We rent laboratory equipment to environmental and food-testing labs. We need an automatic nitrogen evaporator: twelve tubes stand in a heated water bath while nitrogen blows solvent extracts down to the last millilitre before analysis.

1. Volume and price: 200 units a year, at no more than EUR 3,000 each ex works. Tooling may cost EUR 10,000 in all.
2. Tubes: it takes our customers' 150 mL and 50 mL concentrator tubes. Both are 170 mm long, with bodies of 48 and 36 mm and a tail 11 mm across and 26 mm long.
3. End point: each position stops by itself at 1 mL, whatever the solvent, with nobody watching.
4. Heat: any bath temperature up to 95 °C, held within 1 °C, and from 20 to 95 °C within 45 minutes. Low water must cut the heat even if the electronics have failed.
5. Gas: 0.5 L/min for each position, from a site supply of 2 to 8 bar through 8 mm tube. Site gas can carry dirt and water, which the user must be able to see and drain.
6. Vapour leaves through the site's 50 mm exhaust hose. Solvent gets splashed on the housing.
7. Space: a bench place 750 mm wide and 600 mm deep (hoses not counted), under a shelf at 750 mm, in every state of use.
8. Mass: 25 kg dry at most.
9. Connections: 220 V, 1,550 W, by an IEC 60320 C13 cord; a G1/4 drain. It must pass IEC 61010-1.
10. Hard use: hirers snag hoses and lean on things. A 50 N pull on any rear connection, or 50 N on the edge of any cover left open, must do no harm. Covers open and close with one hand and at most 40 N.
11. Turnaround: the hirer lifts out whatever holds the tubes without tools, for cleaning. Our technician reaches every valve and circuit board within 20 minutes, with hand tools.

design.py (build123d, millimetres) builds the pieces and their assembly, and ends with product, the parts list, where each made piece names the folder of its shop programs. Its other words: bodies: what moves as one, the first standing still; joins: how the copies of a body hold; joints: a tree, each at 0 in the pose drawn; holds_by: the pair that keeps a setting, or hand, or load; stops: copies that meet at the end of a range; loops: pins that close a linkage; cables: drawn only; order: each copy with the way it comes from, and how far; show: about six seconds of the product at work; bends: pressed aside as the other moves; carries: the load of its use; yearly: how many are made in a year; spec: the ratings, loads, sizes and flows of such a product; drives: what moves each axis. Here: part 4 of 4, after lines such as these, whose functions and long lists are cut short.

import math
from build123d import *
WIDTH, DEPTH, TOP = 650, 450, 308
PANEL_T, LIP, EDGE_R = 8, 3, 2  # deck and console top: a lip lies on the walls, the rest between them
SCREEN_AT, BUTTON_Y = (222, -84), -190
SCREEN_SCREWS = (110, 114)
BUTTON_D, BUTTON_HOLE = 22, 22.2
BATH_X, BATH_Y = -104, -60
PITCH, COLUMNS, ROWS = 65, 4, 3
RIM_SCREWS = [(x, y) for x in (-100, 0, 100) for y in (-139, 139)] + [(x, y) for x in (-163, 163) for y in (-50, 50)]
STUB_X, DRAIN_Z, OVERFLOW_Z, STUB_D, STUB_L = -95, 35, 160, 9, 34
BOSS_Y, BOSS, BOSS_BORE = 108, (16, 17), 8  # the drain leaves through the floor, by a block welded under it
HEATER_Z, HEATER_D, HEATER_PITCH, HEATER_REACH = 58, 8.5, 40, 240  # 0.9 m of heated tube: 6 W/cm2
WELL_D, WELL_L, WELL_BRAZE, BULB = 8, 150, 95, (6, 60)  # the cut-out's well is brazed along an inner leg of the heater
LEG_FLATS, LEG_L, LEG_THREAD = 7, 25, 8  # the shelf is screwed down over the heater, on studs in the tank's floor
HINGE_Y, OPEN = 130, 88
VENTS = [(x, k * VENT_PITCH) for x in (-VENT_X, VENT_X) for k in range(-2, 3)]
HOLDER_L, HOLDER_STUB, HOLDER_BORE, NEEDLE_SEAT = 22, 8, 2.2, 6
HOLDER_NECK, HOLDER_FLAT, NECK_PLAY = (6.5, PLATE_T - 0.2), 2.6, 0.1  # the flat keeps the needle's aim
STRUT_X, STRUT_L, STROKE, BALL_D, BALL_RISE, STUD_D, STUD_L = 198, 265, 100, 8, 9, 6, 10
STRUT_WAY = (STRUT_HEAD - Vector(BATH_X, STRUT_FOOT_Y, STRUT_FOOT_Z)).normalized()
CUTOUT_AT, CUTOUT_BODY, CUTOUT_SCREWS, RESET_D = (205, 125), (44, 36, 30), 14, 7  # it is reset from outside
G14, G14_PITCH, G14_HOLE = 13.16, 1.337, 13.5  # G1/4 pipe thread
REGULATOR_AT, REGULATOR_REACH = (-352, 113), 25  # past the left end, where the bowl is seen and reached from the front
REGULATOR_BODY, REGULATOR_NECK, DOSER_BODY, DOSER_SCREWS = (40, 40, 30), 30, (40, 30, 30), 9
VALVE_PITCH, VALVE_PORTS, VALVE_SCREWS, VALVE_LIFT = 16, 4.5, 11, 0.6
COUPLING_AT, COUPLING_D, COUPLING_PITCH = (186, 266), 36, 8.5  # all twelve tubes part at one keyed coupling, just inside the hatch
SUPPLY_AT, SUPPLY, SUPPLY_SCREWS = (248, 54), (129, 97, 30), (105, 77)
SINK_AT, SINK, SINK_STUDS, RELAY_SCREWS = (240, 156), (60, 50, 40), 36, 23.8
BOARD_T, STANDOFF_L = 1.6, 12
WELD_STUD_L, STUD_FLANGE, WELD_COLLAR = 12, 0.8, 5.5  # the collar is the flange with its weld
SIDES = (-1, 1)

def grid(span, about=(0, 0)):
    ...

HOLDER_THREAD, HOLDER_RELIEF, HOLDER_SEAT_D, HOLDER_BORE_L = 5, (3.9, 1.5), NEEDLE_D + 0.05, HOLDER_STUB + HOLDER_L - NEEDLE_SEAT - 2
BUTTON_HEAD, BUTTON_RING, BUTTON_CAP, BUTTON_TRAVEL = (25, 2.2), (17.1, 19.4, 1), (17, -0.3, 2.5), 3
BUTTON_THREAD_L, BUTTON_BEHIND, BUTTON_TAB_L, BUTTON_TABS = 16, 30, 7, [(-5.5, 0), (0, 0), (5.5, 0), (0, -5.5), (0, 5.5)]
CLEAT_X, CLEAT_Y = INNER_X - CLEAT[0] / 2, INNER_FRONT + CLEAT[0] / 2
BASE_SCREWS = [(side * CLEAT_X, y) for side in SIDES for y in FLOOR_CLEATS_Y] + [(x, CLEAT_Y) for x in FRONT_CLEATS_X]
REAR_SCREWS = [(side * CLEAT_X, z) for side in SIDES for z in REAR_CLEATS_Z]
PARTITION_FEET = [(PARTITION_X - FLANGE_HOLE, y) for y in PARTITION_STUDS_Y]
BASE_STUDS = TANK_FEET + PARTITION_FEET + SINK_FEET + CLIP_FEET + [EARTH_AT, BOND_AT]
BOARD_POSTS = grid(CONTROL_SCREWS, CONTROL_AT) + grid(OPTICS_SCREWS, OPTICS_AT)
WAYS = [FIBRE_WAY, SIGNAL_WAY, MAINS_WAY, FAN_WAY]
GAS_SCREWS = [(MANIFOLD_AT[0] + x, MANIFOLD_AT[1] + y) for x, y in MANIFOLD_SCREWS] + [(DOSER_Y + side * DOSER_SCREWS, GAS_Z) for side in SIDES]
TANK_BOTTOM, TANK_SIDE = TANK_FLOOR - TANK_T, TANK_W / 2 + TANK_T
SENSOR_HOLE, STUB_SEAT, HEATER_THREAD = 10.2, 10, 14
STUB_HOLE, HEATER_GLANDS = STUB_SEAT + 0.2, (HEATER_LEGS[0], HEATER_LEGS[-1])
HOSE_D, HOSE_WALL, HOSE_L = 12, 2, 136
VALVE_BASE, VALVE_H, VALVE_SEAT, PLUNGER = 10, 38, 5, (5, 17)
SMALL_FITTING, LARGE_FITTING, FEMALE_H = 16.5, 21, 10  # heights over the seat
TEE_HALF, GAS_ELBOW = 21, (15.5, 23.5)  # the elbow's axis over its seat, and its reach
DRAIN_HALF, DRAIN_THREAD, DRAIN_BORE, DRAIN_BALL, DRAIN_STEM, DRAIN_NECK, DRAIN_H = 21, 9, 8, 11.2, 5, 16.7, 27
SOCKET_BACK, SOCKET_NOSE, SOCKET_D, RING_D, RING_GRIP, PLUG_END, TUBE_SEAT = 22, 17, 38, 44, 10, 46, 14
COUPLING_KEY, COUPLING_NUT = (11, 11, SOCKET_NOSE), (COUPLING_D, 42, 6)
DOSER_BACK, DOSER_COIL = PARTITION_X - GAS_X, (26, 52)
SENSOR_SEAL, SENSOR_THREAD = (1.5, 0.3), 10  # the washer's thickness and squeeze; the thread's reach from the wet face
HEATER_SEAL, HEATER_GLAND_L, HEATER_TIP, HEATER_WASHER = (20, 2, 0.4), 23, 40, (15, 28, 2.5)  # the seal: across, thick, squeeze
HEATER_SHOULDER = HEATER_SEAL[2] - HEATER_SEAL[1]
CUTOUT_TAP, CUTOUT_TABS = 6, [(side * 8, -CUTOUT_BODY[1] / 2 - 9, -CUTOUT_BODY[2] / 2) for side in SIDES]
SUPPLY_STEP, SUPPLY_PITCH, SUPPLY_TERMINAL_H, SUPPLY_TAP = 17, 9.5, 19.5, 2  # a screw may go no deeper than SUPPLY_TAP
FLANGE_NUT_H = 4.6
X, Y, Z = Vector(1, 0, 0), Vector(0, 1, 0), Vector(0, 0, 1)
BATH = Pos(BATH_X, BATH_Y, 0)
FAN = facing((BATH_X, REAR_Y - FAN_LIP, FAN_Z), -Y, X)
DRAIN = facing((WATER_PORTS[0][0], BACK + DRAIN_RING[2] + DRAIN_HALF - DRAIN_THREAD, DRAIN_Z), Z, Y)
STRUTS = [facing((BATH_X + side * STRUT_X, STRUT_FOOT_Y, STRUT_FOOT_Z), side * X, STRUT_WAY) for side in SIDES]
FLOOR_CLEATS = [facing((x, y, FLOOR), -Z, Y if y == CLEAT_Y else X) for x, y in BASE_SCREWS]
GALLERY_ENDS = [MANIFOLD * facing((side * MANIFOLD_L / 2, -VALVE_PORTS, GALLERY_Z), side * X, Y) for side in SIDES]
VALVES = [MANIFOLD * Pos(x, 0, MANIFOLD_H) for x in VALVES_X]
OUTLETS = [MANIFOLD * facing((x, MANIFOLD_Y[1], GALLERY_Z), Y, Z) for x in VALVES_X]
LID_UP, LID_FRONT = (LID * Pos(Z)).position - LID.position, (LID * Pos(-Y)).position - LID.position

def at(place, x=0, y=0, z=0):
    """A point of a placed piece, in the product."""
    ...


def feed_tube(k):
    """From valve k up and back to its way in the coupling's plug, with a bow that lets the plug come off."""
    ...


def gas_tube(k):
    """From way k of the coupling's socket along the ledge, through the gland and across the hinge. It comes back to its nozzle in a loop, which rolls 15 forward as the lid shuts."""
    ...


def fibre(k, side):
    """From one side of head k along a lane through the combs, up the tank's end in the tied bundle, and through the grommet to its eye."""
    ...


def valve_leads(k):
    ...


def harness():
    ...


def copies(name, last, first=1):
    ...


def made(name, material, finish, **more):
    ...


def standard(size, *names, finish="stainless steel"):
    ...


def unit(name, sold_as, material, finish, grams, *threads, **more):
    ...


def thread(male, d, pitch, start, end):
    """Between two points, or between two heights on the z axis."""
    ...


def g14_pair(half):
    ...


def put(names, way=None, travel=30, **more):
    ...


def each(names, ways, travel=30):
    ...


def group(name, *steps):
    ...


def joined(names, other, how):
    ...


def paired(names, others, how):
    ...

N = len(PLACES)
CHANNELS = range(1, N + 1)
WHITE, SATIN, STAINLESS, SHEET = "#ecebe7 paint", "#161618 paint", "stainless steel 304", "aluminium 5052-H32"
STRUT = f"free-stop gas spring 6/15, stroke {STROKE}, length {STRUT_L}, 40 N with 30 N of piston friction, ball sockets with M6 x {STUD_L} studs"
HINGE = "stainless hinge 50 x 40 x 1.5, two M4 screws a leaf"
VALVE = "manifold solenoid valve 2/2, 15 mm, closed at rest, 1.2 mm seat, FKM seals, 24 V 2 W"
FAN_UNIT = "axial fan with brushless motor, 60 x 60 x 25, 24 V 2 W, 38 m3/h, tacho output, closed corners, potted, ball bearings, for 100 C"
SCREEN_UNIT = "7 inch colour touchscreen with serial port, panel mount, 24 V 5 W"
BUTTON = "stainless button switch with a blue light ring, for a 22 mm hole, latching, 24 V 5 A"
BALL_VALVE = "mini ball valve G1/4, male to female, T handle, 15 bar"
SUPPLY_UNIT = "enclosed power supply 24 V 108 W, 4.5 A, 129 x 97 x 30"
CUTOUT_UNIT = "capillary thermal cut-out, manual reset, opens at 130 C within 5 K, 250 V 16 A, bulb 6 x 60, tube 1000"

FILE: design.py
LID_COPIES = [
    "Lid top-1", "Lid skirt-1", "Lid back-1", "Lid liner-1", "Lid switch-1", "Grip strip-1", "Lid seal-1", "Striker-1", "Nozzle plate-1",
    *copies("Lid rib", 2), *copies("Pocket end", 4), *copies("Strut pad", 4), *copies("Pad insert", 4), *copies("Liner insert", 4), *copies("Striker insert", 2), *copies("Lid back insert", 4),
    *copies("Striker screw", 2), *copies("Nozzle holder", N), *copies("Needle", N), *copies("Nozzle elbow", N), *copies("Vent grommet", len(VENTS)), *copies("Plate washer", 4), *copies("Plate screw", 4),
    *copies("Hinge moving leaf", 2), *copies("Lid hinge screw", 4), *copies("Lid bracket", 2), *copies("Strut bracket screw", 8, 5), *copies("Ball stud", 4, 3), *copies("Ball stud nut", 4, 3),
]
VESSELS = copies("Small vessel", ROWS) + copies("Large vessel", N - ROWS)
STRUT_SIDES = list(zip(("left", "right"), (1, 2), STRUTS))
CLEAT_WAYS = [Y if y == CLEAT_Y else -math.copysign(1, x) * X for x, y in BASE_SCREWS] + [-math.copysign(1, x) * X for x, z in REAR_SCREWS]
FLOOR_CLEAT_COUNT, CLEAT_COUNT = len(FLOOR_CLEATS), len(CLEAT_WAYS)

product = {
    "name": "Automatic nitrogen evaporator, 12 positions",
    "yearly": 200,
    "pieces": {
        **{k: v for name in ("Shell wall", "Deck", "Console top", "Step wall", "Ledge wall", "Tunnel wall") for k, v in made(name, "ABS V0", WHITE).items()},
        **{k: v for name in ("Lid top", "Lid skirt", "Lid back", "Lid liner", "Lid rib", "Pocket end", "Strut pad") for k, v in made(name, "ABS", WHITE).items()},
        **made("Cleat", "ABS V0", "#ecebe7 plastic"),
        **made("Left band", "ABS V0", SATIN),
        **made("Right band", "ABS V0", SATIN),
        **made("Bath rim", "PP", "#e9e6d6 plastic"),
        **made("Grip strip", SHEET, "#8d9196 paint"),
        **made("Nozzle plate", SHEET, "aluminium"),
        **made("Nozzle holder", "stainless steel 316", "stainless steel", threads=[thread(True, HOLDER_THREAD, 0.8, HOLDER_NECK[1] + HOLDER_RELIEF[1], HOLDER_STUB)]),
        **made("Needle", "stainless steel 316", "stainless steel"),
        **made("Strut bracket", STAINLESS, "stainless steel"),
        **made("Lid bracket", STAINLESS, "stainless steel"),
        **made("Heater cover", STAINLESS, "stainless steel"),
        **made("Tube gland", "rubber FKM", "black rubber"),
        **made("Base plate", SHEET, "aluminium"),
        **made("Rear panel", SHEET, WHITE),
        **made("Hatch", SHEET, WHITE),
        **made("Partition", SHEET, "aluminium"),
        **made("Regulator bracket", SHEET, "aluminium"),
        **made("Screen clamp", SHEET, "aluminium"),
        **made("Foot", "aluminium 6061-T6", "aluminium"),
        **made("Foot pad", "rubber NBR", "black rubber"),
        **{k: v for name in ("Tank trough", "Tank end", "Tank sensor end", "Tank flange", "Drain boss", "Hose stub") for k, v in made(name, "stainless steel 316", "stainless steel").items()},
        **{k: v for name in ("Front", "Rear", "End", "Sensor end", "Floor") for k, v in made(name + " insulation", "felt", "#d8c477 felt").items()},  # needled glass wool
        **made("Tank gasket", "foam", "black rubber"),  # soft closed-cell silicone foam
        **made("Rim gasket", "foam", "#e9e6d6 rubber"),  # closed-cell silicone foam
        **{k: v for name in ("Duct gasket", "Fan gasket") for k, v in made(name, "foam", "black rubber").items()},  # closed-cell FKM sponge
        **{k: v for name in ("top", "front") for k, v in made(f"Partition {name} seal", "foam", "black rubber").items()},  # soft closed-cell silicone foam
        **made("Hose", "silicone", "#dfe3e0 rubber", tube=HOSE_D),
        **made("Duct", "PA12", "dark grey paint"),
        **made("Exhaust spigot", "PA12", "dark grey paint"),
        **made("Rack top", STAINLESS, "#2e2f30 paint"),  # black PTFE
        **{k: v for name in ("guide", "shelf", "post", "spacer") for k, v in made("Rack " + name, STAINLESS, "stainless steel").items()},
        **made("Sensor head", "PPSU", "black plastic"),
        **made("Adapter", "PP", "black plastic"),
        **made("Fibre comb", "PP", "black plastic"),
        **made("Manifold", "aluminium 6061-T6", "aluminium"),
        **made("Fibre block", "acetal (POM)", "black plastic"),
        **made("Control board", "FR4", "green"),
        **made("Optics board", "FR4", "green"),
        **unit("Lid seal", "self-adhesive soft silicone hollow seal strip 6 x 15, 1.1 m", "silicone", "#4a1c16 rubber", 42),
        **unit("Hinge fixed leaf", HINGE, STAINLESS, "stainless steel", 18),
        **unit("Hinge moving leaf", HINGE, STAINLESS, "stainless steel", 14),
        **unit("Strut tube", STRUT, "mild steel S235", "#b9bcbf paint", 71),
        **unit("Strut rod", STRUT, "steel C45", "chrome", 36),
        **unit("Ball stud", STRUT, "zinc steel", "zinc steel", 6, thread(True, 6, 1, -BALL_RISE, -BALL_RISE - STUD_L)),
        **unit("Catch", "double ball catch 43 mm, nickel plated, adjustable, set to 10 N", "brass", "nickel", 10),
        **unit("Striker", "striker for double ball catch 43 mm", "brass", "nickel", 5),
        **unit("Touchscreen", SCREEN_UNIT, "PC-ABS", "#121315 plastic", 430, *[thread(False, 3, 0.5, (x, y, -PANEL_T), (x, y, 6 - PANEL_T)) for x, y in grid(SCREEN_SCREWS)]),
        **unit("Screen glass", SCREEN_UNIT, "glass", "#aab4c0 plastic", 35),
        **unit("Button", BUTTON, STAINLESS, "stainless steel", 28.5, thread(True, BUTTON_D, 1, 0, -BUTTON_THREAD_L)),
        **unit("Button ring", BUTTON, "PC", "#2f62d8 plastic", 0.1),
        **unit("Button cap", BUTTON, STAINLESS, "stainless steel", 4.8),
        **unit("Button nut", "panel nut M22 x 1", "brass", "nickel", 5, thread(False, BUTTON_D, 1, 0, 3)),
        **unit("Vent grommet", "FKM grommet for an 8 mm hole, 4 mm bore, 2 mm panel", "rubber FKM", "black rubber", 0.5, flexible=True),
        **unit("Partition grommet", "rubber grommet for a 20 mm hole, 20 x 15, 1.5 mm panel", "rubber", "black rubber", 1.8, flexible=True),
        **unit("Tank grommet", "FKM multi-hole grommet for a 32 mm hole, 24 ways of 2 mm, 1 mm panel", "rubber FKM", "black rubber", 7, flexible=True),
        **unit("Large vessel", "borosilicate concentrator tube 150 mL with 1 mL tail, heavy wall", "glass", "clear", 105),
        **unit("Small vessel", "borosilicate concentrator tube 50 mL with 1 mL tail, heavy wall", "glass", "clear", 71),
        **unit("Channel valve", VALVE, "PPS-GF40", "black plastic", 30),
        **unit("Valve plunger", VALVE, "stainless steel 430", "stainless steel", 2.5),
        # Pipe threads and the nozzle holders' M5 threads go in with anaerobic sealant; the fan's screws with thread lock
        **unit("Outlet fitting", "push-in restrictor fitting M5, 4 mm tube, straight, with a 0.18 mm jewel orifice, 10 bar", "brass", "nickel", 7.6, thread(True, 5, 0.8, 0, -4)),
        **unit("Gas fitting", "push-in pneumatic fitting G1/4, 8 mm tube, straight, 10 bar", "brass", "nickel", 22, thread(True, G14, G14_PITCH, 0, -7)),
        **unit("Gas bulkhead", "pipe tee G1/4, female at all three ends, 16 bar", "brass", "nickel", 52, *g14_pair(TEE_HALF), thread(False, G14, G14_PITCH, TEE_HALF, TEE_HALF - 9)),
        **unit("Gas elbow", "push-in elbow G1/4, 8 mm tube, swivelling, 10 bar", "brass", "nickel", 22, thread(True, G14, G14_PITCH, 0, -7)),
        **unit("Nozzle elbow", "push-in elbow M5 female, 4 mm tube, swivelling, 10 bar", "PBT-GF30", "#1f6fd0 plastic", 5, thread(False, 5, 0.8, 0, 6.5)),
        **unit("Tube socket", "panel socket of a keyed multi-tube coupling, 12 push-in ways for 4 mm tube, 10 bar", "acetal (POM)", "black plastic", 55,
               thread(True, COUPLING_D, 1.5, 0, -SOCKET_BACK), thread(True, SOCKET_D, 1.5, SOCKET_NOSE - RING_GRIP, SOCKET_NOSE)),
        **unit("Tube plug", "plug of a keyed multi-tube coupling, 12 push-in ways for 4 mm tube, with screw ring, 10 bar", "acetal (POM)", "black plastic", 48, thread(False, SOCKET_D, 1.5, SOCKET_NOSE - RING_GRIP, SOCKET_NOSE)),
        **unit("Socket nut", "panel nut M36 x 1.5", "acetal (POM)", "black plastic", 4.3, thread(False, COUPLING_D, 1.5, 0, COUPLING_NUT[2])),
        **unit("Hose bulkhead", "hose barb fitting G1/4 female, hose 8 mm, straight", "brass", "nickel", 18, thread(False, G14, G14_PITCH, 0, FEMALE_H - 2)),
        **unit("Overflow tail", "hose barb fitting G1/4, hose 8 mm, straight, brass", "brass", "nickel", 22, thread(True, G14, G14_PITCH, 0, -8)),
        **unit("Drain valve", BALL_VALVE, "brass", "nickel", 62, *[thread(side < 0, G14, G14_PITCH, (side * DRAIN_HALF, 0, 0), (side * (DRAIN_HALF - DRAIN_THREAD), 0, 0)) for side in SIDES]),
        **unit("Drain handle", BALL_VALVE, "aluminium", "red paint", 7),
        **unit("Drain ring", "flat sealing ring DIN 7603 14 x 18 x 1.5, copper, for M14", "copper", "copper", 1.3),
        **unit("Cable clip", "nylon P-clip 6 mm, 10 wide, M4, black", "PA6", "black plastic", 0.65, flexible=True),
        **unit("Fibre tie", "cable tie 2.5 x 100, ETFE, 150 C", "PTFE", "#2a8fa8 plastic", 0.4, flexible=True),
        **unit("Rack leg", f"male-female hexagon standoff M4 x {LEG_L} + {LEG_THREAD}, {LEG_FLATS} across flats, stainless", STAINLESS, "stainless steel", 8.4, thread(False, 4, 0.7, 0, LEG_THREAD), thread(True, 4, 0.7, LEG_L + 1, LEG_L + LEG_THREAD)),
        **unit("Hose clip", "spring band hose clip 12 mm", "stainless spring steel 301", "stainless steel", 2),
        **unit("Filter regulator", "filter regulator G1/4, 5 micron, oil-free, metal bowl with sight glass and manual drain, 10 bar in, preset to 1.5 bar", "aluminium", "#c9ccd0 paint", 210, *g14_pair(REGULATOR_BODY[1] / 2),
               thread(True, REGULATOR_NECK, 1.5, REGULATOR_BODY[2] / 2, REGULATOR_BODY[2] / 2 + 11)),
        **unit("Regulator nut", "panel nut M30 x 1.5", "acetal (POM)", "black plastic", 3, thread(False, REGULATOR_NECK, 1.5, 0, 6)),
        **unit("Proportional valve", "proportional solenoid valve G1/4, closed at rest, 0 to 10 L/min, 24 V 4 W", "aluminium", "#3a3d42 paint", 170, *g14_pair(DOSER_BODY[1] / 2),
               *[thread(False, 4, 0.7, (DOSER_BACK, side * DOSER_SCREWS, 0), (DOSER_BACK + 9, side * DOSER_SCREWS, 0)) for side in SIDES]),
        **unit("Pressure transducer", "pressure transducer G1/4, 0 to 2 bar, 5 V", STAINLESS, "stainless steel", 45, thread(True, G14, G14_PITCH, 0, -7)),
        **unit("Gas pressure switch", "pressure switch G1/4, opens under 1.2 bar, 24 V 1 A", "brass", "brass", 35, thread(True, G14, G14_PITCH, 0, -7)),
        **unit("Temperature probe", "Pt1000 temperature probe 4 x 64, M10 x 1", "stainless steel 316", "stainless steel", 18, thread(True, 10, 1, 0, SENSOR_THREAD)),
        **unit("Float switch", "stainless float switch, side entry, M10 x 1, 125 C, 24 V 0.5 A", "stainless steel 316", "stainless steel", 35, thread(True, 10, 1, 0, SENSOR_THREAD)),
        **unit("Sensor seal", "silicone sealing washer 10 x 15 x 1.5", "silicone", "#b5412c rubber", 0.2),
        **unit("Thermowell", f"thermowell {WELL_D} x {WELL_L} for a 6 mm bulb, M10 x 1", "stainless steel 316", "stainless steel", 38, thread(True, 10, 1, 0, SENSOR_THREAD)),
        **unit("Heater", f"tubular heating element 220 V 1500 W, water, W 120 x {HEATER_REACH}, M14, with a foot, power +0 -10 %", "stainless steel 316", "stainless steel", 330, *[thread(True, HEATER_THREAD, 1.5, (x, 0, HEATER_SHOULDER), (x, 0, HEATER_SHOULDER + HEATER_GLAND_L)) for x in HEATER_GLANDS]),
        **unit("Heater seal", "silicone sealing washer 14 x 20 x 2", "silicone", "#b5412c rubber", 0.4),
        **unit("Heater lock washer", "toothed lock washer M14, DIN 6798 A", "stainless spring steel 301", "stainless steel", 1.9),
        **unit("Heater earth tag", "earth tag M14 with a 6.3 mm push-on tab", "brass", "nickel", 2.6),
        **unit("Thermal cut-out", CUTOUT_UNIT, "bakelite", "black plastic", 65, *[thread(False, 4, 0.7, (side * CUTOUT_SCREWS, 0, 0), (side * CUTOUT_SCREWS, 0, -CUTOUT_TAP)) for side in SIDES]),
        **unit("Cut-out bulb", CUTOUT_UNIT, "copper", "copper", 15),
        **unit("Contactor", "two-pole power relay 250 V 25 A, 3 mm contact gap, coil 24 V 80 mA, flange mount, push-on tabs", "PBT-GF30 V0", "black plastic", 90),
        **unit("Shell connector", "keyed in-line connector pair, 12 ways, 3 mm pitch, latching, self-adhesive base, 24 V 5 A", "PA6 V0", "black plastic", 6),
        **unit("Fan frame", FAN_UNIT, "PBT-GF30", "black plastic", 42),
        **unit("Fan rotor", FAN_UNIT, "PBT-GF30", "dark grey plastic", 26),
        **unit("Power supply", SUPPLY_UNIT, "aluminium", "aluminium", 340, *[thread(False, 3, 0.5, (x, y, 0), (x, y, SUPPLY_TAP)) for x, y in grid(SUPPLY_SCREWS)]),
        **unit("Terminal cover", SUPPLY_UNIT, "PC", "clear", 2),
        **unit("Heat sink", "heat sink for solid state relay, 3 K/W", "aluminium", "black paint", 150, *[thread(False, 4, 0.7, (side * RELAY_SCREWS, 0, SINK[2]), (side * RELAY_SCREWS, 0, SINK[2] - 7)) for side in SIDES]),
        **unit("Heater relay", "solid state relay 25 A, 24 to 380 V AC, control 3 to 32 V DC", "PBT-GF30 V0", "white plastic", 103),
        **unit("Mains inlet", "IEC appliance inlet with switch and fuse, C14, 10 A, screwed", "PA6 V0", "black plastic", 30),
        **unit("Lid switch", "reed switch in a self-adhesive case 28 x 7 x 6, 24 V 0.5 A", "ABS", "black plastic", 3),
        **{k: v for name in ("Duct stud", "Tank earth stud", "Cover stud") for k, v in unit(name, "weld stud M4 x 12, ISO 13918 PT, stainless", STAINLESS, "stainless steel", 1.3, thread(True, 4, 0.7, STUD_FLANGE, WELD_STUD_L)).items()},
        **unit("Rack stud", "weld stud M4 x 8, ISO 13918 PT, stainless", STAINLESS, "stainless steel", 0.9, thread(True, 4, 0.7, STUD_FLANGE, LEG_THREAD)),
        **unit("Cover nut", "serrated flange nut M4, stainless", STAINLESS, "stainless steel", 1.46, thread(False, 4, 0.7, 0, FLANGE_NUT_H)),
        **unit("Earth washer", "toothed lock washer M4, DIN 6798 A", "stainless spring steel 301", "stainless steel", 0.2),
        **standard("MAGNET 12x6", "Magnet", finish="nickel"),
        **standard("ISO7380 M4x8", "Relay screw", "Contactor screw", "Regulator bracket screw", "Gas train screw", "Sill screw", "Partition screw", "Hatch screw", "Base screw", "Rear screw", "Strut bracket screw", "Plate screw", "Ledge hinge screw", "Lid hinge screw"),
        **standard("ISO7380 M4x6", "Cut-out screw"),
        **standard("ISO7045 M3x4", "Supply screw"),
        **standard("ISO7045 M3x6", "Board screw", "Catch screw", "Screen screw", "Striker screw"),
        **standard("ISO7045 M3x8", "Block screw", "Head screw"),
        **standard("ISO10642 M3x8", "Inlet screw"),
        **standard("ISO4762 M3x16", "Valve screw"),
        **standard("ISO4762 M4x40", "Fan screw"),
        **standard("ISO4762 M4x50", "Rack screw"),
        **standard("ISO4017 M8x12", "Foot bolt"),
        **standard("TAPPING 2.9x16", "Rim screw"),
        **standard("TAPPING 2.9x9.5", "Comb screw"),
        **standard("ISO4032 M4", "Earth nut", "Sink nut", "Clip nut", "Duct nut", "Tank nut", "Partition nut", "Rack nut"),
        **standard("ISO7040 M6", "Ball stud nut"),
        **standard("ISO7089 M3", "Rim washer"),
        **standard("ISO7089 M4", "Clip washer", "Plate washer"),
        **standard("ISO7089 M14", "Heater washer"),
        **standard("ISO4035 M10x1", "Sensor nut"),
        **standard("ISO4035 M14x1.5", "Heater nut", "Heater lock nut"),
        **standard("INSERT M4x6", "Duct insert", "Cleat insert", "Ledge insert", "Deck insert", "Pad insert", "Liner insert", "Lid back insert", finish="brass"),
        **standard("INSERT M3x4", "Catch insert", "Striker insert", finish="brass"),
        **standard("CLINCH M4", "Partition clinch nut", "Contactor clinch nut", "Bracket clinch nut", "Sill clinch nut", "Hatch clinch nut", finish="zinc steel"),
        **standard("CLINCH M3", "Inlet clinch nut", finish="zinc steel"),
        **standard("STUD M4x12", "Base stud", "Panel earth stud", finish="zinc steel"),
        **standard(f"STANDOFF M3x{STANDOFF_L}", "Standoff", finish="zinc steel"),
    },
    "bodies": {
        "frame": ["Base plate-1"],
        "lid": LID_COPIES,
        **{f"{side} strut {part}": [f"Strut {part}-{k}"] for side, k, _ in STRUT_SIDES for part in ("tube", "rod")},
        "fan rotor": ["Fan rotor-1"],
        "drain ball": ["Drain handle-1"],
        "button cap": ["Button cap-1"],
        **{f"plunger {k}": [f"Valve plunger-{k}"] for k in CHANNELS},
    },
    "joins": [
        *joined(copies("Base stud", len(BASE_STUDS)) + copies("Standoff", len(BOARD_POSTS)), "Base plate-1", "press"),
        *paired(copies("Foot pad", 4), copies("Foot", 4), "glue"),
        # TIG seams, and capacitor-discharge studs
        *joined(["Tank end-1", "Tank sensor end-1", "Tank flange-1", "Drain boss-1", "Hose stub-2", *copies("Duct stud", 2), *copies("Rack stud", 4)], "Tank trough-1", "weld"),
        ["Hose stub-1", "Drain boss-1", "weld"],
        *joined(["Tank end-1", "Tank sensor end-1"], "Tank flange-1", "weld"),
        *joined(["Tank earth stud-1", *copies("Cover stud", 2)], "Tank sensor end-1", "weld"),
        ["Thermowell-1", "Heater-1", "solder"],  # silver brazed by the element's maker, in a jig that sets the three glands
        # The tank's gasket, the partition's seals and the shell's connector have their own adhesive; the wool and the tube gland are held by RTV silicone, the bulb by a kind that conducts heat
        *joined(["Partition top seal-1", "Partition front seal-1"], "Partition-1", "glue"),
        *joined(["Front insulation-1", "Rear insulation-1"], "Tank trough-1", "glue"),
        *paired(["Cut-out bulb-1", "Shell connector-1", "Tube gland-1"], ["Thermowell-1", "Partition-1", "Ledge wall-1"], "glue"),
        *paired(["End insulation-1", "Sensor end insulation-1", "Floor insulation-1", "Tank gasket-1"], ["Tank end-1", "Tank sensor end-1", "Tank trough-1", "Tank flange-1"], "glue"),
        *joined(copies("Duct insert", 4), "Duct-1", "press"),
        *paired(copies("Hose", 2), copies("Hose stub", 2), "press"),  # stretched over the stub, as over the bulkhead's barb
        *paired(copies("Hose clip", 4), copies("Hose", 2) * 2, "clamp"),
        *joined(copies("Partition clinch nut", 2) + copies("Contactor clinch nut", 2), "Partition-1", "press"),
        *joined(copies("Sill clinch nut", 3) + copies("Hatch clinch nut", 4) + copies("Bracket clinch nut", 2) + copies("Inlet clinch nut", 2) + ["Panel earth stud-1"], "Rear panel-1", "press"),
        # ABS is bonded with solvent cement; the grip strip, the lid's seal and the lid switch with tape
        *joined(["Left band-1", "Right band-1", "Ledge wall-1", "Step wall-1", "Deck-1", "Console top-1", *copies("Cleat", CLEAT_COUNT)], "Shell wall-1", "glue"),
        *[[wall, panel, "glue"] for wall in ("Ledge wall-1", "Step wall-1") for panel in ("Deck-1", "Console top-1")],
        ["Step wall-1", "Ledge wall-1", "glue"],
        *joined(["Ledge wall-1", "Console top-1"], "Tunnel wall-1", "glue"),  # a fillet of cement fills the corner under the console's lip
        *paired(copies("Cleat insert", CLEAT_COUNT), copies("Cleat", CLEAT_COUNT), "press"),
        *joined(copies("Ledge insert", 4), "Ledge wall-1", "press"),
        *joined(copies("Deck insert", 4) + copies("Catch insert", 2), "Deck-1", "press"),
        *joined(["Lid skirt-1", "Lid back-1", "Grip strip-1", *copies("Lid rib", 2), *copies("Pocket end", 4), *copies("Strut pad", 4)], "Lid top-1", "glue"),
        *joined(["Lid skirt-1", "Lid back-1", "Lid switch-1", "Lid seal-1", *copies("Lid rib", 2)], "Lid liner-1", "glue"),
        ["Lid back-1", "Lid skirt-1", "glue"],
        *paired(copies("Pad insert", 4), copies("Strut pad", 4), "press"),
        *joined(copies("Liner insert", 4) + copies("Striker insert", 2), "Lid liner-1", "press"),
        *joined(copies("Lid back insert", 4), "Lid back-1", "press"),
        ["Screen glass-1", "Touchscreen-1", "glue"],
        ["Button ring-1", "Button-1", "press"],
        *paired(copies("Needle", N), copies("Nozzle holder", N), "solder"),  # silver brazed with a torch, in a jig that sets the tip to the holder's flat
        *[["Rack guide-1", name, "rests"] for name in copies("Rack post", 4)],
        *joined(copies("Adapter", ROWS), "Rack top-1", "rests"),
        *paired(VESSELS, copies("Sensor head", N), "rests"),
    ],
    "joints": [
        # The struts' friction holds the lid wherever it is left above 12 degrees; from there it settles with 0.4 J. It lifts with 13 N and the catch.
        {"name": "lid", "type": "hinge", "on": "frame", "moves": "lid", "at": [BATH_X, HINGE_Y, TOP], "axis": [1, 0, 0], "range": [0, OPEN], "holds_by": ["Strut tube-1", "Strut rod-1"]},
        *[{"name": f"{side} strut swing", "type": "hinge", "on": "frame", "moves": f"{side} strut tube", "at": list(place.position), "axis": [1, 0, 0]} for side, k, place in STRUT_SIDES],
        *[{"name": f"{side} strut stroke", "type": "slide", "on": f"{side} strut tube", "moves": f"{side} strut rod", "at": list(at(place, STRUT_L)), "axis": list(STRUT_WAY), "range": [-STROKE, 0]} for side, k, place in STRUT_SIDES],
        {"name": "fan", "type": "hinge", "on": "frame", "moves": "fan rotor", "at": list(FAN.position), "axis": [0, -1, 0]},
        {"name": "drain", "type": "hinge", "on": "frame", "moves": "drain ball", "at": list(DRAIN.position), "axis": [0, 0, 1], "range": [0, 90], "holds_by": ["Drain valve-1", "Drain handle-1"]},
        {"name": "button", "type": "slide", "on": "frame", "moves": "button cap", "at": [SCREEN_AT[0], BUTTON_Y, TOP], "axis": [0, 0, -1], "range": [0, BUTTON_TRAVEL], "holds_by": ["Button-1", "Button cap-1"]},
        *[{"name": f"valve {k}", "type": "slide", "on": "frame", "moves": f"plunger {k}", "at": list(at(VALVES[k - 1], z=VALVE_SEAT)), "axis": [1, 0, 0], "range": [0, VALVE_LIFT]} for k in CHANNELS],
    ],
    "loops": [{"between": [f"{side} strut rod", "lid"], "at": list(at(place, STRUT_L)), "axis": [1, 0, 0]} for side, k, place in STRUT_SIDES],
    "stops": [
        {"joint": "lid", "at": 0, "between": ["Strut rod-1", "Strut tube-1"]},  # the struts run out; the hinges have no stop and take none of their push
        {"joint": "lid", "at": OPEN, "between": ["Lid seal-1", "Deck-1"]},
    ],
    "bends": [["Lid seal-1", "Deck-1"]],
    "drives": [
        {"joint": "fan", "by": ["Fan frame-1", "Fan rotor-1"], "rated": 0.002, "peak": 0.004, "speed": 27000},
        *[{"joint": f"valve {k}", "by": [f"Channel valve-{k}", f"Valve plunger-{k}"], "rated": 1.5, "peak": 2, "speed": 30} for k in CHANNELS],
    ],

    # Mains 220 V, 7 A: inlet with a T10A fuse and a two-pole switch -> thermal cut-out -> contactor -> heater relay -> heater -> the contactor's other pole, and inlet -> power supply.
    #   Earth: inlet -> its own stud in the base. Bonds: a second stud -> supply, rear panel and tank, and the tank's stud -> the tag on the heater's sheath.
    #   The cut-out's bulb stays under 105 C in a boiling bath; dry, the sheath heats it through the braze and it opens in about half a minute.
    # 24 V, 4.5 A from the power supply to the control board, fused at 2.5 A: 1.6 A with everything on. The console button switches the rail of gas and heat; its ring (10 mA) lights on that rail.
    #   Twelve channel valves (83 mA each), proportional valve (170 mA), relay input (12 mA) and contactor coil (80 mA): one driver channel and one plug each. Touchscreen (210 mA): serial plug.
    #   The coil is fed through the button and the float switch, so either cuts the heater whatever relay and controller do.
    #   The fan (80 mA) is fed ahead of the button and runs on until the bath is cool; gas and heat run only while its tacho counts.
    # 5 V, 0.5 A from the board's converter: controller, optics board (ribbon), transducer, and the inputs of probe, gas switch and lid switch, one plug each.
    # Gas: 8 mm inlet -> filter regulator -> tee with the pressure switch -> proportional valve -> manifold -> twelve valves -> twelve 4 mm tubes, through the coupling and across the hinge -> needles.
    #   The orifice in each outlet passes 0.5 L/min at 1 bar. Light: two fibres to each sensor head.
    # The partition's grommets and the hole in the tunnel wall are potted round their leads, so that no vapour reaches the dry bay.
    "cables": [*[tube(k) for tube in (feed_tube, gas_tube) for k in range(N)], *[fibre(k, side) for k in range(N) for side in SIDES], *[lead for k in range(N) for lead in valve_leads(k)], *harness()],
    "order": [
        put("Base plate-1"),
        put(copies("Base stud", len(BASE_STUDS)) + copies("Standoff", len(BOARD_POSTS)), -Z),
        put(copies("Foot", 4), -Z), put(copies("Foot bolt", 4), Z), put(copies("Foot pad", 4), -Z), put(["Earth washer-1", "Earth washer-4"], Z), put(["Earth nut-1", "Earth nut-4"], Z),
        put(copies("Cable clip", 2), Z), put(copies("Clip washer", 2), Z), put(copies("Clip nut", 2), Z),
        put(["Power supply-1", "Terminal cover-1"], Z, 50), put(["Heat sink-1", "Control board-1"], Z, 50), put(copies("Supply screw", 4), -Z), put(copies("Sink nut", 2), Z, 60),
        put("Heater relay-1", Z), put(copies("Relay screw", 2), Z),
        group("optics", put("Optics board-1"), put("Fibre block-1", Z), put(copies("Block screw", 2), -Z)),
        put("@optics", Z, 70), put(copies("Board screw", len(BOARD_POSTS)), Z, 70),
        group("duct", put("Duct-1"), put(copies("Duct insert", 4), Y, 40)),
        group("heater", put("Heater-1"), put("Thermowell-1", path=[[0, -5, 0], [0, 0, 30]])),
        group(
            "tank", put("Tank trough-1"), put("Tank end-1", -X), put("Tank sensor end-1", X), put("Tank flange-1", Z), put("Drain boss-1", -Z, 60),
            put(copies("Hose stub", 2) + copies("Duct stud", 2), Y), put(copies("Rack stud", 4), Z, 190), put(["Tank earth stud-1", *copies("Cover stud", 2)], X, 40), put("Earth washer-2", X, 40), put("Earth nut-2", X, 40),
            put(copies("Heater seal", 2) + copies("Sensor seal", 3), path=[[-20, 0, 0], [0, 0, 190]]), put("@heater", path=[[-HEATER_TIP - 2, 0, 0], [0, 0, 190]]),
            put(copies("Heater washer", 2), X, 50), put(copies("Heater nut", 2), X, 50), put("Heater earth tag-1", X, 50), put(copies("Heater lock washer", 2), X, 50), put(copies("Heater lock nut", 2), X, 50),
            put("Temperature probe-1", path=[[-20, 0, 0], [0, 0, 190]]), put("Float switch-1", path=[[-20, 0, 0], [0, 0, 130]]),
            put(copies("Sensor nut", 3) + ["Tank grommet-1"], X, 40), put("Floor insulation-1", -Z, 60),
            *each(["Front insulation-1", "Rear insulation-1", "End insulation-1", "Sensor end insulation-1", "Tank gasket-1", "Duct gasket-1"], [-Y, Y, -X, X, Z, Y], 50),
            put("@duct", Y, 50), put(copies("Duct nut", 2), path=[[0, 15, 0], [0, 0, 60]]),
        ),
        put("@tank", Z, 80), put(copies("Tank nut", 4), Z, 220),
        put(copies("Hose", 2), Y, 160), put(copies("Hose clip", 2), Y, 160), put(copies("Hose clip", 4, 3), Y),
        group(
            "manifold", put("Manifold-1"), *[put([f"Channel valve-{k}", f"Valve plunger-{k}"], X) for k in CHANNELS], put(copies("Valve screw", 2 * N), X, 50),
            put(copies("Outlet fitting", N), Z), put("Gas fitting-5", -Y), put("Pressure transducer-1", Y),
        ),
        group("regulator", put("Filter regulator-1"), put("Gas fitting-1", -X), put("Gas fitting-2", X), put("Regulator bracket-1", Z, 50), put("Regulator nut-1", Z, 50)),
        group("tee", put("Gas bulkhead-1"), put("Gas fitting-6", -Y), put("Gas pressure switch-1", Z)),
        group("doser", put("Proportional valve-1"), put("Gas fitting-3", Y), put("Gas fitting-4", -Y)),
        group(
            "partition", put("Partition-1"), put(copies("Partition clinch nut", 2), path=[[0, -10, 0], [-30, 0, 0]]), put(copies("Contactor clinch nut", 2), -X), put(copies("Partition grommet", len(WAYS)), X),
            put(["Contactor-1", "Shell connector-1"], X), put(copies("Contactor screw", 2), X, 90), put("@manifold", X, 90), put("@doser", X, 90), put(copies("Gas train screw", len(GAS_SCREWS)), -X),
        ),
        put("@partition", Z, 230), put(copies("Partition nut", len(PARTITION_FEET)), Z, 220),
        put(["Fan frame-1", "Fan rotor-1"], Y, 40), put("Fan gasket-1", Y),
        group(
            "rear", put("Rear panel-1"), put(copies("Sill clinch nut", 3), Z, 300), put(copies("Hatch clinch nut", 4) + copies("Bracket clinch nut", 2) + copies("Inlet clinch nut", 2), -Y),
            put("Panel earth stud-1", Y), put("Earth washer-3", -Y), put("Earth nut-3", -Y),
            put("Mains inlet-1", Y, 50), put(copies("Inlet screw", 2), Y), put(["Gas elbow-1", "Overflow tail-1", "Drain ring-1"], Y), put(["Drain valve-1", "Drain handle-1"], Y),
            put(copies("Hose bulkhead", 2) + ["Thermal cut-out-1"], -Y, 40), put(copies("Cut-out screw", 2), Y, 50), put("@tee", -Y, 40),
        ),
        put("@rear", Y, 90), put(copies("Sill screw", 3), -Z), put(copies("Partition screw", 2), Y), put("Fan gasket-2", Y), put("Exhaust spigot-1", Y), put(copies("Fan screw", 4), Y, 80),
        put("@regulator", Y, 50), put(copies("Regulator bracket screw", 2), Y, 80), put("Cut-out bulb-1", path=[[WELL_L + SENSOR_THREAD, 0, 0], [0, 0, 260]]),
        put("Heater cover-1", path=[[WELD_STUD_L + 2, 0, 0], [0, 0, 200]]), put(copies("Cover nut", 2), path=[[20, 0, 0], [0, 0, 160]]),
        group("shelf", put("Rack shelf-1"), put(copies("Sensor head", N) + copies("Fibre comb", 2), Z), put(copies("Head screw", 2 * N) + copies("Comb screw", 4), -Z)),
        put(copies("Rack leg", 4), Z, 200), put("@shelf", Z, 200), put(copies("Rack post", 4), Z, 200),
        put("Fibre tie-1", in_place="tied"),  # the fibres are laid and tried now, while both bays lie open
        put("Partition top seal-1", -X), put("Partition front seal-1", -Y),
        *[group(f"strut end {k}", put(name), put(f"Ball stud-{k}", side * X), put(f"Ball stud nut-{k}", -side * X)) for k, (name, side) in enumerate(zip(copies("Strut bracket", 2) + copies("Lid bracket", 2), 2 * SIDES), 1)],
        group("rim", put("Bath rim-1"), put("Magnet-1", -Z)),
        group(
            "shell", put("Shell wall-1"), put("Left band-1", path=[[5, 5, 0], [0, 0, 200]]), put("Right band-1", path=[[-5, 5, 0], [0, 0, 200]]),
            *each(["Ledge wall-1", "Step wall-1", "Tunnel wall-1", "Deck-1", "Console top-1"], [Z] * 5, 90),
            put("Tube socket-1", path=[[30, 0, 0], [0, 70, 0]]), put("Socket nut-1", path=[[-20, 0, 0], [0, 70, 0]]),
            put("Tube gland-1", Y, 100), put(copies("Ledge insert", 4), path=[[0, -15, 0], [0, 0, 30]]), put(copies("Deck insert", 4) + copies("Catch insert", 2), Z, 80),
            put("Rim gasket-1", Z, 90), put("@rim", Z, 90), put(copies("Rim washer", len(RIM_SCREWS)), -Z, 240), put(copies("Rim screw", len(RIM_SCREWS)), -Z, 240),
            *each(["Catch-1", "@strut end 1", "@strut end 2"], [Z] * 3, 80), put(copies("Catch screw", 2) + copies("Strut bracket screw", 4), Z, 80),
            put(["Touchscreen-1", "Screen glass-1"], Z, 40), put(copies("Screen clamp", 2), -Z, 300), put(copies("Screen screw", 4), -Z, 300),
            put(["Button-1", "Button ring-1", "Button cap-1"], Z, 40), put("Button nut-1", -Z, 300),
            *[put(name, path=[list(20 * way), [0, 0, -300]]) for name, way in zip(copies("Cleat", CLEAT_COUNT), CLEAT_WAYS)],
            put(copies("Cleat insert", FLOOR_CLEAT_COUNT), -Z), put(copies("Cleat insert", CLEAT_COUNT, FLOOR_CLEAT_COUNT + 1), Y),
        ),
        *[group(f"nozzle {k}", put(f"Nozzle holder-{k}"), put(f"Needle-{k}", -LID_UP)) for k in CHANNELS],
        group("nozzle plate", put("Nozzle plate-1"), *[put(f"@nozzle {k}", -LID_UP, 60) for k in CHANNELS], put(copies("Nozzle elbow", N), LID_UP), put(copies("Vent grommet", len(VENTS)), -LID_UP, 50)),
        group("liner", put("Lid liner-1"), put("Lid switch-1", LID_UP), put(copies("Liner insert", 4) + copies("Striker insert", 2), -LID_UP)),
        group(
            "lid", put("Lid top-1"), put("Lid skirt-1", -LID_UP), put("Lid back-1", -LID_UP, 80), put(copies("Lid rib", 2), -LID_UP, 80), put(copies("Pocket end", 4) + copies("Strut pad", 4), -LID_UP, 80),
            put(copies("Pad insert", 4), -LID_UP, 80), put("@liner", -LID_UP), put(copies("Lid back insert", 4), -LID_FRONT), put("Grip strip-1", (LID_UP + LID_FRONT).normalized()), put("Lid seal-1", -LID_UP),
            *each(["Striker-1", "@strut end 3", "@strut end 4"], [-LID_UP] * 3, 80), put(copies("Striker screw", 2) + copies("Strut bracket screw", 8, 5), -LID_UP, 80),
            put("@nozzle plate", -LID_UP, 50), put(copies("Plate washer", 4), -LID_UP, 60), put(copies("Plate screw", 4), -LID_UP, 60),
            *[put([f"Hinge fixed leaf-{k}", f"Hinge moving leaf-{k}"], -LID_FRONT) for k in (1, 2)], put(copies("Lid hinge screw", 4), -LID_FRONT),
        ),
        # Shell and lid are hinged, and their tubes run, on the bench; the struts' sockets snap on the balls
        group(
            "top", put("@shell"), put("@lid", path=[[0, -10, 0], [0, 0, 60]]), put(copies("Ledge hinge screw", 4), -Y, 380),
            *[put([f"Strut tube-{k}", f"Strut rod-{k}"], path=[[side * 6.5, 0, 0], [0, 0, 13], [-side * 6.5, 0, 0], [0, -250, 90]]) for k, side in zip((1, 2), SIDES)],
        ),
        put("@top", Z, 300), put(copies("Base screw", FLOOR_CLEAT_COUNT), -Z), put(copies("Rear screw", len(REAR_SCREWS)), Y, 50),
        put("Tube plug-1", path=[[50, 0, 0], [0, 0, -30], [0, 70, 0]]),
        group("rack", put("Rack guide-1"), put(copies("Rack spacer", 4), Z), put("Rack top-1", Z), put(copies("Rack screw", 4), Z, 60), put(copies("Rack nut", 4), -Z)),
        put("@rack", path=[[0, 0, 90], [0, -300, 0]]), put(copies("Adapter", ROWS), path=[[0, 0, 85], [0, -300, 0]]), put(VESSELS, path=[[0, 0, 180], [0, -300, 0]]),
        put("Hatch-1", Y, 50), put(copies("Hatch screw", 4), Y, 50),
    ],
    "show": [
        {"move": {"lid": OPEN}, "seconds": 2},
        {"move": {"button": BUTTON_TRAVEL}, "seconds": 0.2},
        {"move": {f"valve {k}": VALVE_LIFT for k in CHANNELS}, "light": True, "seconds": 0.3},
        {"move": {"fan": 1440}, "seconds": 1, "steady": True},
        {"move": {"fan": 1872, "button": 0, **{f"valve {k}": 0 for k in CHANNELS}}, "seconds": 0.3, "steady": True},
        {"move": {"fan": 2520}, "seconds": 0.45, "steady": True},
        {"move": {"lid": 0}, "seconds": 2},
    ],
    "carries": [{"on": ["Tank trough-1"], "newtons": 110}],  # the bath's water, the rack and twelve full vessels
    "spec": {
        "grams": 20000,
        "size": [WIDTH / 2 - REGULATOR_AT[0] + REGULATOR_BODY[1] / 2 + LARGE_FITTING, None, None],  # over the filter's inlet
        "volts": 220,
        "watts": 1550,
        "hot": {"Heater-1": 120},  # the sheath, at full power under water at 95 C
        "mates": [["Drain valve-1", "G1/4"]],
        "loads": [{"in": "Manifold-1", "bar": 1.5}],
        "flows": [
            {"of": "nitrogen", "bar": 1, "in": list(at(GALLERY_ENDS[0], z=10)), "out": list(at(OUTLETS[0], z=10)), "open": {"valve 1": VALVE_LIFT}, "shut": {"valve 1": 0}, "bore": 0.5},
            {"of": "water", "bar": 0.01, "in": list(at(BATH, STUB_X, BOSS_Y, TANK_BOTTOM - 2)), "out": list(at(DRAIN, DRAIN_HALF - 2)), "open": {"drain": 90}, "shut": {"drain": 0}, "bore": 5},
        ],
    },
}
